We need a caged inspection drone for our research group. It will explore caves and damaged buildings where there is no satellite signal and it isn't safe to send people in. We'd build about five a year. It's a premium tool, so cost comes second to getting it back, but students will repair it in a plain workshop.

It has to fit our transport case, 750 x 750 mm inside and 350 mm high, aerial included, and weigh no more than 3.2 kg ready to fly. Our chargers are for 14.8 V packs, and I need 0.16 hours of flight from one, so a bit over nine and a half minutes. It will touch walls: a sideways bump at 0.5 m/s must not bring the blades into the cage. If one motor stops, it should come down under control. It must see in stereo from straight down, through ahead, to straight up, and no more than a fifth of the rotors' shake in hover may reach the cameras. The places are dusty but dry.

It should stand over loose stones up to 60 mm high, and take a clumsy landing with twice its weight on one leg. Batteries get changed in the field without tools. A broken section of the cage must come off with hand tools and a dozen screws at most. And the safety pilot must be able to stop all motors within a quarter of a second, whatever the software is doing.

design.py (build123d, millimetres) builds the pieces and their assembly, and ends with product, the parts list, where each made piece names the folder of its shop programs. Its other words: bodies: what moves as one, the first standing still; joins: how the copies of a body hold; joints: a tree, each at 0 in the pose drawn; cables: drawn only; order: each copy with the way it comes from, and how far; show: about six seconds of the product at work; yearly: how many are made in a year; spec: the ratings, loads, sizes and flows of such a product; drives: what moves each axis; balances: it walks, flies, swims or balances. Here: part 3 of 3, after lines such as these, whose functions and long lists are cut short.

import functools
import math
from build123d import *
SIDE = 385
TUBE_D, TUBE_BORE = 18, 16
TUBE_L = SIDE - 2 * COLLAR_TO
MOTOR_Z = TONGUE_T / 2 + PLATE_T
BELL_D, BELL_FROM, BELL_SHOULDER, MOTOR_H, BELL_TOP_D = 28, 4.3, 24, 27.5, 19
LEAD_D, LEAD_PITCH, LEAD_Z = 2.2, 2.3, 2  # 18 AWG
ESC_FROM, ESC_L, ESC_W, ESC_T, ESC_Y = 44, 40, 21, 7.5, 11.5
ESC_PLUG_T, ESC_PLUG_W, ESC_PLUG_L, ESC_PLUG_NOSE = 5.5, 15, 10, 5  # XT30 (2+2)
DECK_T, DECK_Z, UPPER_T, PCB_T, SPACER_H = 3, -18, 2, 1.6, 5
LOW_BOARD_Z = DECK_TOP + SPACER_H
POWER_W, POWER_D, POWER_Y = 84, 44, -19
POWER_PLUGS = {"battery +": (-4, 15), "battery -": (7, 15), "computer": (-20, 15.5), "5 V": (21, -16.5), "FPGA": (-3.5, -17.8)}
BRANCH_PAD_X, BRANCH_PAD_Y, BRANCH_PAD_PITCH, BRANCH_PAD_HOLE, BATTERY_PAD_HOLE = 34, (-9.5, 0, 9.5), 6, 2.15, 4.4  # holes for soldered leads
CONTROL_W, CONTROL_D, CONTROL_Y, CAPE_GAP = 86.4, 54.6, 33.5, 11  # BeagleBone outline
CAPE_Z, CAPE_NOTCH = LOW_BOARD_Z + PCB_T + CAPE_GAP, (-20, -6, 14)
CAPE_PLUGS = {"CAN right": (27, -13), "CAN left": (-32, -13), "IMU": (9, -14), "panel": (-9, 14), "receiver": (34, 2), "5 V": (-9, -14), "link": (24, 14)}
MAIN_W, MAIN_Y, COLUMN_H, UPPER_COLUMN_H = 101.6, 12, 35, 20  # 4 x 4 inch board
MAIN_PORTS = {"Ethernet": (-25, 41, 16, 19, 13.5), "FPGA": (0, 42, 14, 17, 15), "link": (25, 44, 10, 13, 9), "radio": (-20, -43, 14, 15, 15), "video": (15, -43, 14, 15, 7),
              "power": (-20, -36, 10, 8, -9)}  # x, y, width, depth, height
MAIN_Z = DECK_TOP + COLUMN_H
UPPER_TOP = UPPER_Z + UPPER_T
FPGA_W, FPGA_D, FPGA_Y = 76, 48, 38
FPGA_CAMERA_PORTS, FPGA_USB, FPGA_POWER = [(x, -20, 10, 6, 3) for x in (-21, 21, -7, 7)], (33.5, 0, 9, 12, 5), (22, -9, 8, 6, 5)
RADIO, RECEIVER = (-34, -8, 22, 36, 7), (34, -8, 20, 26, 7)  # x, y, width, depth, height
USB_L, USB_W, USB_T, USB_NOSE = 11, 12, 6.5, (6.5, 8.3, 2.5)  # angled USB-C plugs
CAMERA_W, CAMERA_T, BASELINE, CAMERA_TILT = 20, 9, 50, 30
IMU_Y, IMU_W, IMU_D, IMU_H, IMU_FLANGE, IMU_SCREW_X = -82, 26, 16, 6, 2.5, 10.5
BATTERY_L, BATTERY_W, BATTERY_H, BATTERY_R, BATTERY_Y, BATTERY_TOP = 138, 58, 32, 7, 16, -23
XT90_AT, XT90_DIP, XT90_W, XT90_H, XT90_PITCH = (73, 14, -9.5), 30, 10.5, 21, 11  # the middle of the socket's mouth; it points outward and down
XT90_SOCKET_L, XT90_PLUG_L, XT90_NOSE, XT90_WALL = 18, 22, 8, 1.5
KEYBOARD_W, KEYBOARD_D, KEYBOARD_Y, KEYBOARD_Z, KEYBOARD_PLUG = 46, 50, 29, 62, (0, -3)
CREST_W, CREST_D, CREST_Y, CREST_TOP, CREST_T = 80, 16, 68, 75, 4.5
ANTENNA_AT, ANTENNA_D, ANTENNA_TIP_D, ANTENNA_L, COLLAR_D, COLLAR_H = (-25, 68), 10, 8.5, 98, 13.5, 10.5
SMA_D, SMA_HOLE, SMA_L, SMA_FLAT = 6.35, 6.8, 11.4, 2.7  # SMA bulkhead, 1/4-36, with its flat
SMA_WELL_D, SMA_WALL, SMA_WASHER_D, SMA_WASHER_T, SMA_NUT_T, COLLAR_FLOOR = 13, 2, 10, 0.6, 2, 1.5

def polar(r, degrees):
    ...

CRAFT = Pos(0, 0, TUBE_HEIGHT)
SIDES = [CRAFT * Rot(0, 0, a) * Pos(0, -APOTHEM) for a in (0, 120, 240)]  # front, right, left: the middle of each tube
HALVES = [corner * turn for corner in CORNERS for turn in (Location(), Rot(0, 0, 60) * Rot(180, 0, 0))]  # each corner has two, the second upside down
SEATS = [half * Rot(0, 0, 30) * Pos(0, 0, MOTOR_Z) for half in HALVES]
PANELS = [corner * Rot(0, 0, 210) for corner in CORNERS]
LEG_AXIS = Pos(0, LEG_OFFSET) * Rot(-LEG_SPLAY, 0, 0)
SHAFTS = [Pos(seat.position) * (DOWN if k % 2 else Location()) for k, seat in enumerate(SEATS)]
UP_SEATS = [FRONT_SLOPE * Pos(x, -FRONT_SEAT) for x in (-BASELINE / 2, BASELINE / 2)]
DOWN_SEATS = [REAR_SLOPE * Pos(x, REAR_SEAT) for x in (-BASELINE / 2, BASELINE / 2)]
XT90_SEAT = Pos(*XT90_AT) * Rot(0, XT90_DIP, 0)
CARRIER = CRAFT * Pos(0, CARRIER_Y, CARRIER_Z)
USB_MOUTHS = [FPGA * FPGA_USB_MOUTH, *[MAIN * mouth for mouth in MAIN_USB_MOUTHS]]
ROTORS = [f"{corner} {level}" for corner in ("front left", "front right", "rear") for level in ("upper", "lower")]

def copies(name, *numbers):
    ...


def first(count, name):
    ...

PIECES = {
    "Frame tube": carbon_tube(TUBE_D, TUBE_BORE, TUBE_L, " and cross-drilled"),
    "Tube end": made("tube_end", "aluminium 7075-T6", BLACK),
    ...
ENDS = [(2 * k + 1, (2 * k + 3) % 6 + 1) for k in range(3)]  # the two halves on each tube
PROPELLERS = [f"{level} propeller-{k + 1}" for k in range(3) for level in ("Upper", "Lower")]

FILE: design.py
JOINS = [
    *[[f"Tube end-{n}", f"Frame tube-{k + 1}", "glue"] for k in range(3) for n in ENDS[k]],
    *[[f"Controller holder-{n}", f"Frame tube-{k + 1}", "glue"] for k in range(3) for n in ENDS[k]],
    *[[f"Speed controller-{n}", f"Controller holder-{n}", "glue"] for n in range(1, 7)],  # a bead of silicone, cut to change a controller
    *[[f"Clamp {half}-{k}", f"Frame tube-{k}", "clamp"] for k in (1, 2, 3) for half in ("top", "bottom")],
    *[[f"Leg-{k}", f"Leg stud-{k}", "glue"] for k in (1, 2, 3)],
    *[[f"Foot-{k}", f"Leg-{k}", "press"] for k in (1, 2, 3)],
    *[[f"{pin} pin-{n}", f"Tube end-{n}", "press"] for pin in ("End", "Stay") for n in range(1, 7)],
    *[[f"Clamp pin-{k}", f"Clamp top-{k}", "press"] for k in (1, 2, 3)],
    *[[f"Clamp ring-{n}", f"Frame tube-{(n + 1) // 2}", "glue"] for n in range(1, 7)],
    *[[f"Propeller nut-{n}", f"Propeller cap-{n}", "glue"] for n in range(1, 7)],
    ["Badge-1", "Guard panel-1", "glue"],
    *[[f"Cover insert-{n}", "Hood-1" if n < 3 else "Nose-1", "press"] for n in range(1, 5)],  # knurled, and sunk in hot
    *[[part, "Panel board-1", "solder"] for part in first(3, "Panel key") + ["Display-1"]],
    *[[radio, "Upper deck-1", "glue"] for radio in ("Network radio-1", "Safety receiver-1")],  # foam tape
    ["Battery socket-1", "Socket holder-1", "glue"],  # potted in the sleeve, against its lips
    # Plugs are held by their sprung contacts, and pulled by hand
    ["Battery plug-1", "Battery socket-1", "press"],
    *[[f"Controller plug-{n}", f"Speed controller-{n}", "press"] for n in range(1, 7)],
    *[[f"USB plug-{n}", "Stereo FPGA board-1" if n == 1 else "Main computer-1", "press"] for n in (1, 2, 3)],
    *[["Battery strap-1", held, "tie"] for held in ("Battery-1", "Battery cradle-1")],  # drawn tight and closed by hook and loop
]


# ---- Order of assembly
UP, UNDER = [0, 0, 1], [0, 0, -1]


def way(place, x, y, z):
    """A direction of a place, in the product's frame."""
    return [round(v, 5) for v in (place * Pos(x, y, z)).position - place.position]


def put(names, direction=None, travel=20):
    names = [names] if isinstance(names, str) else names
    return {"put": names, "from": direction, "travel": travel} if direction else {"put": names}


def motor_group(n):
    out = way(SEATS[n - 1], 0, 0, 1)
    unit = [f"Motor base-{n}", f"Motor stator-{n}", *copies("Motor bearing", 2 * n - 1, 2 * n), f"Motor bell-{n}"]
    return {"group": f"motor {n}", "steps": [put(f"Motor plate-{n}"), put(unit, out), put(copies("Motor screw", *range(4 * n - 3, 4 * n + 1)), [-v for v in out])]}


def side_group(k):
    side, n = SIDES[k], k + 1
    steps = [put(f"Frame tube-{n}"), put(f"Clamp ring-{2 * n - 1}", way(side, -1, 0, 0), TUBE_L / 2), put(f"Clamp ring-{2 * n}", way(side, 1, 0, 0), TUBE_L / 2)]
    for end in ENDS[k]:
        half = HALVES[end - 1]
        steps += [put(f"Tube end-{end}", way(half, -1, 0, 0), 35), put(f"End pin-{end}", UP, 25),
                  put(f"Controller holder-{end}", way(half, -1, 0, 0), 70), put(f"Speed controller-{end}", way(half, 1, 0, 0), 45)]
    return {"group": f"side {n}", "steps": steps}


def leg_group(n):
    down = way(SIDES[n - 1] * LEG_AXIS, 0, 0, -1)
    return {"group": f"leg {n}", "steps": [put(f"Clamp bottom-{n}"), put(f"Leg stud-{n}", down), put(f"Leg-{n}", down, 35), put(f"Foot-{n}", down)]}


def spring_steps(n):
    side = SIDES[n - 1]
    return [put(f"Spring plate-{n}", way(side, 1, 0, 0), 25), put(copies("Spring screw", 2 * n - 1, 2 * n), way(side, 0, -1, 0))]


def mount_group(n):
    """A clamp half with its damper and stop. The side ones take their springs here; the front one closes round the nose's frame, on the stack."""
    inward = way(SIDES[n - 1], 0, 1, 0)
    steps = [put(f"Clamp top-{n}"), put(f"Clamp pin-{n}", UNDER), put(f"Stack damper-{n}", inward), put(f"Travel stop-{n}", inward), put(f"Damper screw-{n}", inward)]
    return {"group": f"mount {n}", "steps": steps if n == 1 else [*steps, put(f"Side spring-{n - 1}", UP, 40), *spring_steps(n)]}


def post_screws(n):
    return put(copies("Post screw", 2 * n - 1, 2 * n), way(SIDES[n - 1], 0, -1, 0), 60)


def clamp_screws(n, hand):
    """Two of a clamp's screws, brought in from beside the spring."""
    return {"put": copies("Clamp screw", 4 * n + hand - 2, 4 * n + hand - 1), "path": [[0, 0, 13], way(SIDES[n - 1], 3 * hand, 0, 0), [0, 0, 60]]}


def propeller_step(n):
    """Off its shaft, inward from under the guard's rib, and out."""
    shaft = SHAFTS[n - 1]
    return {"put": [PROPELLERS[n - 1]], "path": [way(shaft, 0, 0, 13), way(SEATS[n - 1], 6, 0, 0), way(shaft, 0, 0, 40)]}


def corner_steps(n):
    out = way(SEATS[n - 1], 0, 0, 1)
    return [put(f"@motor {n}", out), put(copies("Corner screw", *range(5 * n - 4, 5 * n + (n + 1) % 2)), out, 30)]


CAMERA_SEATS = [CARRIER * seat for seat in UP_SEATS + DOWN_SEATS]
ORDER = [
    *[side_group(k) for k in range(3)], *[motor_group(n) for n in range(1, 7)], *[group(n) for group in (leg_group, mount_group) for n in (1, 2, 3)],
    *[{"group": f"cap {n}", "steps": [put(f"Propeller cap-{n}"), put(f"Propeller nut-{n}", way(shaft, 0, 0, -1))]} for n, shaft in enumerate(SHAFTS, 1)],
    {"group": "socket", "steps": [put("Socket holder-1"), put("Battery socket-1", way(XT90_SEAT, 1, 0, 0), 25)]},
    {"group": "badged panel", "steps": [put("Guard panel-1"), put("Badge-1", [0, 1, 0], 25)]},
    {"group": "camera head", "steps": [
        put("Camera carrier-1"),
        *[step for n, seat in enumerate(CAMERA_SEATS, 1) for step in (put(f"Camera-{n}", way(seat, 0, 0, 1), 35), put(copies("Camera screw", 2 * n - 1, 2 * n), way(seat, 0, 0, 1)))],
        put("Inertial unit-1", UP), put(first(2, "Inertial unit screw"), UP)]},
    {"group": "upper deck", "steps": [
        put("Upper deck-1"), put(copies("Board standoff", 9, 10, 11, 12), UP), put(first(4, "FPGA screw"), UNDER), put("Stereo FPGA board-1", UP), put(copies("Board nut", 5, 6, 7, 8), UP),
        put(["Network radio-1", "Safety receiver-1", "Hood column-1"], UP), put("Column screw-9", UNDER)]},
    {"group": "panel", "steps": [put("Panel board-1"), put(first(3, "Panel key") + ["Display-1"], UP)]},
    {"group": "hood", "steps": [
        put("Hood-1"), put(copies("Cover insert", 1, 2), UNDER), put("@panel", UNDER, 100), put(first(4, "Panel screw"), UNDER),
        put("Antenna collar-1", UP), put("Antenna-1", UP), put("Antenna washer-1", UNDER), put("Antenna nut-1", UNDER)]},
    {"group": "nose", "steps": [put("Nose-1"), put(copies("Cover insert", 3, 4), UNDER)]},
    {"group": "stack", "steps": [
        put("Base deck-1"), put("@camera head", UNDER, 40), put(first(2, "Carrier screw"), UP),
        put(first(3, "Stack post"), UP), put(first(2, "Front post screw") + first(4, "Side post screw"), UNDER),
        put(first(6, "Cradle hanger"), UNDER), put(first(6, "Hanger screw"), UP),
        put(first(8, "Board standoff"), UP), put(first(8, "Board screw"), UNDER), put(["Power board-1", "Control computer-1"], UP),  # the power board with its leads soldered in
        put(first(4, "Board nut") + first(4, "Interface standoff"), UP), put("Interface board-1", UP), put(first(4, "Interface screw"), UP),
        put("@socket", UP, 30), put(first(2, "Socket screw"), UNDER), put(first(4, "Lower column"), UP), put(first(4, "Column screw"), UNDER),
        # Every lead is plugged into the power and interface boards here, on the bench, while they lie open
        put("Main computer-1", UP), put(first(4, "Upper column"), UP), put("@upper deck", UP), put(copies("Column screw", 5, 6, 7, 8), UP),
        *[put(f"USB plug-{n}", way(mouth, 1, 0, 0)) for n, mouth in enumerate(USB_MOUTHS, 1)],
        *[step for n in (2, 3) for step in (put(f"@mount {n}", way(SIDES[n - 1], 0, -1, 0), 40), post_screws(n))],
        put("@nose", [0, -1, 0], 70), put(copies("Cover screw", 3, 4), UNDER), put("Front spring-1", UP, 70),
        {"put": ["@mount 1"], "path": [[0, -2, 0], [0, 0, -4], [0, -20.7, 0], [0, 0, -6], [0, -40, 0]]}, post_screws(1), *spring_steps(1)]},
    put(["@side 1"]), put("@side 2", UP), put("@side 3", UP),
    *[step for n in (1, 3, 5) for step in corner_steps(n)],
    put(first(3, "Corner standoff"), UNDER), put(copies("Corner screw", 5, 15, 25), UP, 30),
    *[step for n in (2, 4, 6) for step in corner_steps(n)],
    put("@stack", UP, 120),
    *[put(f"@leg {n}", UNDER, 30) for n in (1, 2, 3)], *[clamp_screws(n, hand) for n in (1, 2, 3) for hand in (-1, 1)],
    *[put(f"Controller plug-{n}", way(half, 1, 0, 0)) for n, half in enumerate(HALVES, 1)],
    put("Battery cradle-1", UNDER, 40), put(copies("Hanger screw", *range(7, 13)), UNDER),
    *[put(f"Guard stay-{n}", way(half, 0, -1, 0)) for n, half in enumerate(HALVES, 1)], put(first(6, "Stay pin"), UP),
    *[put(panel, way(place, 1, 0, 0), 120) for panel, place in zip(["@badged panel", *copies("Guard panel", 2, 3)], PANELS)], put(first(6, "Fork screw"), UP),
    *[step for k, side in enumerate(SIDES) for step in (put(copies("Guard rail", 2 * k + 1, 2 * k + 2), way(side, 0, -1, 0)), put(copies("Rail screw", *range(8 * k + 1, 8 * k + 9)), way(side, 0, 1, 0)))],
    put("@hood", UP, 110), put(copies("Cover screw", 1, 2), UNDER), put("Hood top screw-1", UP),  # the panel's and the antenna's leads are plugged with the hood held up
    put("Battery-1", [1, 0, 0], 145), {"put": ["Battery strap-1"], "in_place": "wound"}, put("Battery plug-1", way(XT90_SEAT, 1, 0, 0), 30),
    *[propeller_step(n) for n in range(1, 7)], *[put(f"@cap {n}", way(shaft, 0, 0, 1)) for n, shaft in enumerate(SHAFTS, 1)],
]


# ---- Cables, beyond the motors' leads
def cable(d, corners, place=CRAFT, finish="black rubber"):
    """Straight runs between corners, each bent to a radius of 4.5 diameters, or what its two runs allow."""
    spots = [Vector(*p) for p in corners]
    runs = [b - a for a, b in zip(spots, spots[1:])]
    needs = [0, *[math.tan(math.radians(u.get_angle(v)) / 2) for u, v in zip(runs, runs[1:])], 0]
    room = [(run.length - 0.2) / (a + b) for run, a, b in zip(runs, needs, needs[1:])]
    points = [(spots[0], runs[0])]
    for k in range(1, len(runs)):
        back = needs[k] * min(room[k - 1], room[k], 4.5 * d)
        for spot, run in ((spots[k] - runs[k - 1].normalized() * back, runs[k - 1]), (spots[k] + runs[k].normalized() * back, runs[k])):
            if min((spot - points[-1][0]).length, (spot - spots[-1]).length) > 0.3:
                points.append((spot, run))
    points.append((spots[-1], runs[-1]))
    return {"d": d, "finish": finish, "through": [["frame", [round(v, 2) for v in (place * Pos(p)).position], way(place, *t.normalized())] for p, t in points]}


def motor_leads(half):
    ahead, leads = Vector(*polar(1, 30)), []
    for k in (-1, 0, 1):
        root = Vector(*polar(BELL_D / 2 + 1, 30), MOTOR_Z + LEAD_Z) + Vector(*polar(k * LEAD_PITCH, 120))
        socket = Vector(ESC_FROM - 3, ESC_Y + ESC_T / 2, -6 * k)
        leads.append(cable(LEAD_D, [root, root + ahead * 13, socket - (5, 0, 0), socket], half))
    return leads


def on_side(k, x, y):
    return tuple((SIDES[k] * Pos(x, y)).position)[:2]


def drop(plug, height):
    """The last corner above a plug, and the plug."""
    return (*tuple(plug)[:2], height), plug


def cape(name, height=4, pin=0):
    return CAPE_PLUGS[name][0] + pin, CAPE_PLUGS[name][1] + CONTROL_Y, CAPE_Z + PCB_T + height


def power(name, height=0, pin=0):
    return POWER_PLUGS[name][0] + pin, POWER_PLUGS[name][1] + POWER_Y, LOW_BOARD_Z + PCB_T + height

def main_port(name, facing, reach, pin=0):
    """The last corner before one of the main computer's sockets, and its mouth; facing is 1 to the rear, -1 to the front."""
    x, y, _, depth, height = MAIN_PORTS[name]
    z = MAIN_Z + (PCB_T + height / 2 if height > 0 else 0.75 * height)
    return [(x + pin, MAIN_Y + y + facing * (depth / 2 + out), z) for out in (reach, 0)]


PLUG_TAIL, ESC_MIDDLE, ALONG_TUBE = SIDE / 2 - ESC_FROM - ESC_L - ESC_PLUG_L, ESC_Y + ESC_T / 2, TUBE_D / 2 + 1.5
LOW_RUN, HIGH_RUN, OVER_RUN = -2.4, 8.8, 13.5  # a branch's lowest wire: on the tube, in the stack, and over the battery's leads
LOOM_Z, CROSSING_Z = 14.2, 13.4  # two layers under the main computer


def from_controller(k, hand):
    return [(*on_side(k, hand * x, y), LOW_RUN) for x, y in ((PLUG_TAIL, ESC_MIDDLE), (PLUG_TAIL - 6, ESC_MIDDLE), (PLUG_TAIL - 22, ALONG_TUBE))]


BRANCHES = [  # the right-hand ways from each controller's plug into the stack; each has the same slack where it leaves the tube
    [*from_controller(0, 1), (*on_side(0, 38.5, ALONG_TUBE), LOW_RUN), (38.5, -66, LOW_RUN), (38, -50, HIGH_RUN)],
    [*from_controller(1, -1), (*on_side(1, -28, ALONG_TUBE), LOW_RUN), (78, 24, LOW_RUN), (63, 23.5, OVER_RUN), (56, 2, OVER_RUN)],
    [*from_controller(1, 1), (*on_side(1, 30, ALONG_TUBE), LOW_RUN), (57, 54, LOW_RUN), (47, 40, OVER_RUN - 1)]]
LAST_RUNS = [[], [(53, POWER_Y, HIGH_RUN)], [(48, 6, OVER_RUN - 0.5)]]
CAN_RUNS = [[(27, -32, LOOM_Z)], [(44, 2, 18.6), (35.5, 8, LOOM_Z - 0.5)], [(36, 30, LOOM_Z + 2)]]


def branch_cables(hand, k):
    """Plus and minus in 16 AWG and the CAN pair from one controller, one above the other; hand is 1 on the right, -1 on the left."""
    run = lambda corners, lift: [(hand * x, y, z + lift) for x, y, z in corners]
    wires = []
    for pin, lift in ((1, 0), (-1, 2.8)):
        pad = (hand * (BRANCH_PAD_X + pin * BRANCH_PAD_PITCH / 2), POWER_Y + BRANCH_PAD_Y[k], LOW_BOARD_Z + PCB_T)
        wires.append(cable(2.4, [*run(BRANCHES[k] + LAST_RUNS[k], lift), *drop(pad, HIGH_RUN + lift)]))
    plug = cape("CAN right" if hand > 0 else "CAN left", pin=hand * 2.5 * (k - 1))
    return [*wires, cable(1.6, [*run(BRANCHES[k], 5.1), *run(CAN_RUNS[k], 0), *drop(plug, LOOM_Z)])]


def xt90(x, y, pole):
    """A point on the line of the XT90's plus (1) or minus (-1) contact."""
    return (XT90_SEAT * Pos(x, y, pole * XT90_PITCH / 2)).position


BATTERY_LEADS = [  # 10 AWG; they leave the battery's end, so that it slides out of the cradle
    *[cable(5.2, [(BATTERY_L / 2, y, z), (x, y, z), xt90(XT90_PLUG_L + 16, 0, pole), xt90(XT90_PLUG_L, 0, pole)]) for pole, x, y, z in ((1, 100, 41, -41), (-1, 94, 37, -50))],
    cable(5.2, [xt90(-XT90_SOCKET_L, 0, 1), xt90(-XT90_SOCKET_L - 10, -4, 1), (26, 4, 8.5), *drop(power("battery +"), 8.5)]),
    cable(5.2, [xt90(-XT90_SOCKET_L, 0, -1), xt90(-XT90_SOCKET_L - 17, -17.5, -1), *drop(power("battery -"), 11.5)])]
FPGA_TOP, RADIO_Z, RECEIVER_Z = UPPER_TOP + SPACER_H + PCB_T, UPPER_TOP + RADIO[4] / 2, UPPER_TOP + RECEIVER[4] / 2


def camera_cable(k):
    """From a camera's body, up past the main computer, to its port on the FPGA board."""
    x, y, _, depth, height = FPGA_CAMERA_PORTS[k]
    seat, z = CRAFT.inverse() * CAMERA_SEATS[k], FPGA_TOP + height / 2
    root = [(0, CAMERA_W / 2 + out, CAMERA_T / 2) for out in (0, 14)] if k < 2 else [(0, 0, CAMERA_T + out) for out in (0, 10)]
    rise = [(x, -53, 38)] if k < 2 else [(x, -46, 16), (x, -44, 42)]
    return cable(1.6, [*[(seat * Pos(p)).position for p in root], *rise, (x, -32, z - 3), (x, -12, z), (x, FPGA_Y + y - depth / 2, z)])


def fpga_lead(k):
    """One of the two 5 V leads, round the main computer's front."""
    pin, plug = 1.25 * k, (FPGA_POWER[0] + 1.25 * k, FPGA_Y + FPGA_POWER[1], FPGA_TOP + FPGA_POWER[4])
    return cable(1.4, [*drop(power("FPGA", 6, pin), 6)[::-1], (pin - 2, -45, 14), (pin, -44, 42), (pin, -30, 50), (pin + 10, 0, 60), (pin + 26, 14, 60), *drop(plug, 60)])


def panel_lead(k):
    """One of the panel's leads, with a loop that lets the hood be lifted and unplugged."""
    pin, over, rear, under = 3.75 * k, 53.2 + 1.05 * (k % 3), 77 + 1.1 * (k % 3), 14.6 - 1.1 * (k % 3)
    socket = (KEYBOARD_PLUG[0] + pin, KEYBOARD_Y + KEYBOARD_PLUG[1], KEYBOARD_Z - 3.6)
    return cable(1, [*drop(socket, over)[::-1], (0, -14, over), (-14.3, -14, over), (-14.3, rear, over), (-14.3, rear, under), *drop(cape("panel", pin=pin), under)])


def from_usb(n, side, reach):
    """Where a lead leaves its angled plug sideways, and its first corner."""
    return [(USB_MOUTHS[n] * Pos(USB_L / 2, side * (USB_W / 2 + out))).position for out in (0, reach)]


COAX_Z = 57
COAX_LOOP = [(-48, -8), (-48, 52), (-38, 52), (-38, -4), (-28, -4), (-28, 40)]  # 225 in all: the hood lifts 110, and a hand unscrews the plug
STACK_CABLES = [
    *[cable(1.8, [power("computer", 10, pin), *main_port("power", 1, 16.5, pin)]) for pin in (-2, 2)],
    *[cable(1.2, [*drop(power("5 V", 6, pin), LOOM_Z)[::-1], *drop(cape("5 V", 6, pin), LOOM_Z)]) for pin in (-2.5, 0, 2.5)],
    *[fpga_lead(k) for k in (-1, 1)],
    cable(1.6, [*drop((3, IMU_Y, DECK_Z + IMU_H), -6)[::-1], (11.5, -74, -6), (11.5, -45, 5), (10, -20, 12), *drop(cape("IMU"), CROSSING_Z)]),
    *[camera_cable(k) for k in range(4)],
    cable(2.5, [*from_usb(0, 1, 13), (47, 71, 45), *from_usb(1, -1, 34)[::-1]]),
    cable(1.6, [*drop(cape("link"), CROSSING_Z)[::-1], (25, 69, CROSSING_Z), *main_port("link", 1, 6.5)]),
    cable(2.5, [(RADIO[0], RADIO[1] - RADIO[3] / 2, RADIO_Z), (RADIO[0], -44, RADIO_Z), *from_usb(2, -1, 11)[::-1]]),
    cable(1.4, [*drop((RADIO[0], -18, UPPER_TOP + RADIO[4]), COAX_Z)[::-1], *[(*corner, COAX_Z) for corner in COAX_LOOP], *drop((*ANTENNA_AT, CREST_TOP + COLLAR_FLOOR - SMA_L), COAX_Z)]),
    cable(1.4, [(RECEIVER[0] + RECEIVER[2] / 2, RECEIVER[1], RECEIVER_Z), (56, RECEIVER[1], RECEIVER_Z), (55, 26, 10), (46, 30, 10), *drop(cape("receiver"), LOOM_Z)]),
    *[panel_lead(k) for k in (-1, 0, 1)]]

# Supply rails:
#   14.8 V, 37 A in hover and 100 A for seconds: battery (105 A) > 10 AWG > XT90 plug (the isolator, 120 A for seconds) > power board.
#   14.8 V, 16 A each, or 17 A for a motor whose partner has stopped, behind a 20 A fuse: power board > six soldered 16 AWG pairs > XT30 plugs at the speed controllers (30 A) > three 18 AWG leads to each motor (24 A for a minute).
#   14.8 V, 3 A behind a 5 A fuse: power board > main computer, which feeds the network radio over USB.
#   5 V, 2.5 A: the power board's 3 A converter > FPGA board, which feeds the cameras; and > interface board > control computer (through its headers).
#   3.3 V, 0.2 A: the interface board's regulator, on only once the control computer is out of reset > CAN transceiver, link buffer, inertial unit, safety receiver, panel.
# The flight pack has no cut-off of its own: the control computer reads its voltage through the 5 V plug's third lead, and lands before it is empty.
# The controllers take their commands from the interface board's CAN plugs, and stop 0.1 s after the last one.
# The stop: the safety receiver's switched output enables the CAN driver in hardware. With the pilot's switch off, no signal, or the lead out, no command leaves the board, whatever the software does.
# The main computer talks to the FPGA board over USB, and to the control computer over a serial link; the antenna hangs on the network radio.
CABLES = [
    *[lead for half in HALVES for lead in motor_leads(half)],
    *[wire for hand in (-1, 1) for k in range(3) for wire in branch_cables(hand, k)],
    *BATTERY_LEADS, *STACK_CABLES,
]

product = {
    "name": "Caged inspection drone (coaxial hexacopter)",
    "yearly": 5,
    "pieces": PIECES,
    "bodies": {"frame": ["Base deck-1"], **{f"{name} rotor": [f"Motor bell-{n}", PROPELLERS[n - 1], f"Propeller cap-{n}", f"Propeller nut-{n}"] for n, name in enumerate(ROTORS, 1)}},
    "joins": JOINS,
    "joints": [{"name": name, "type": "hinge", "on": "frame", "moves": f"{name} rotor", "at": list(seat.position), "axis": way(seat, 0, 0, 1)} for name, seat in zip(ROTORS, SEATS)],
    "drives": [{"joint": name, "by": [f"Motor stator-{n}", f"Motor bell-{n}"], "rated": 0.14, "peak": 0.25, "speed": 57000} for n, name in enumerate(ROTORS, 1)],
    "balances": True,  # it flies
    "cables": CABLES,
    "order": ORDER,
    "show": [{"move": {name: angle for name in ROTORS}, "seconds": seconds, "steady": True} for angle, seconds in ((360, 1.5), (1440, 1.5), (4680, 3))],
    "spec": {"grams": 2920, "size": [680, 628, 318], "volts": 14.8, "watts": 554, "run_hours": 0.16},
}
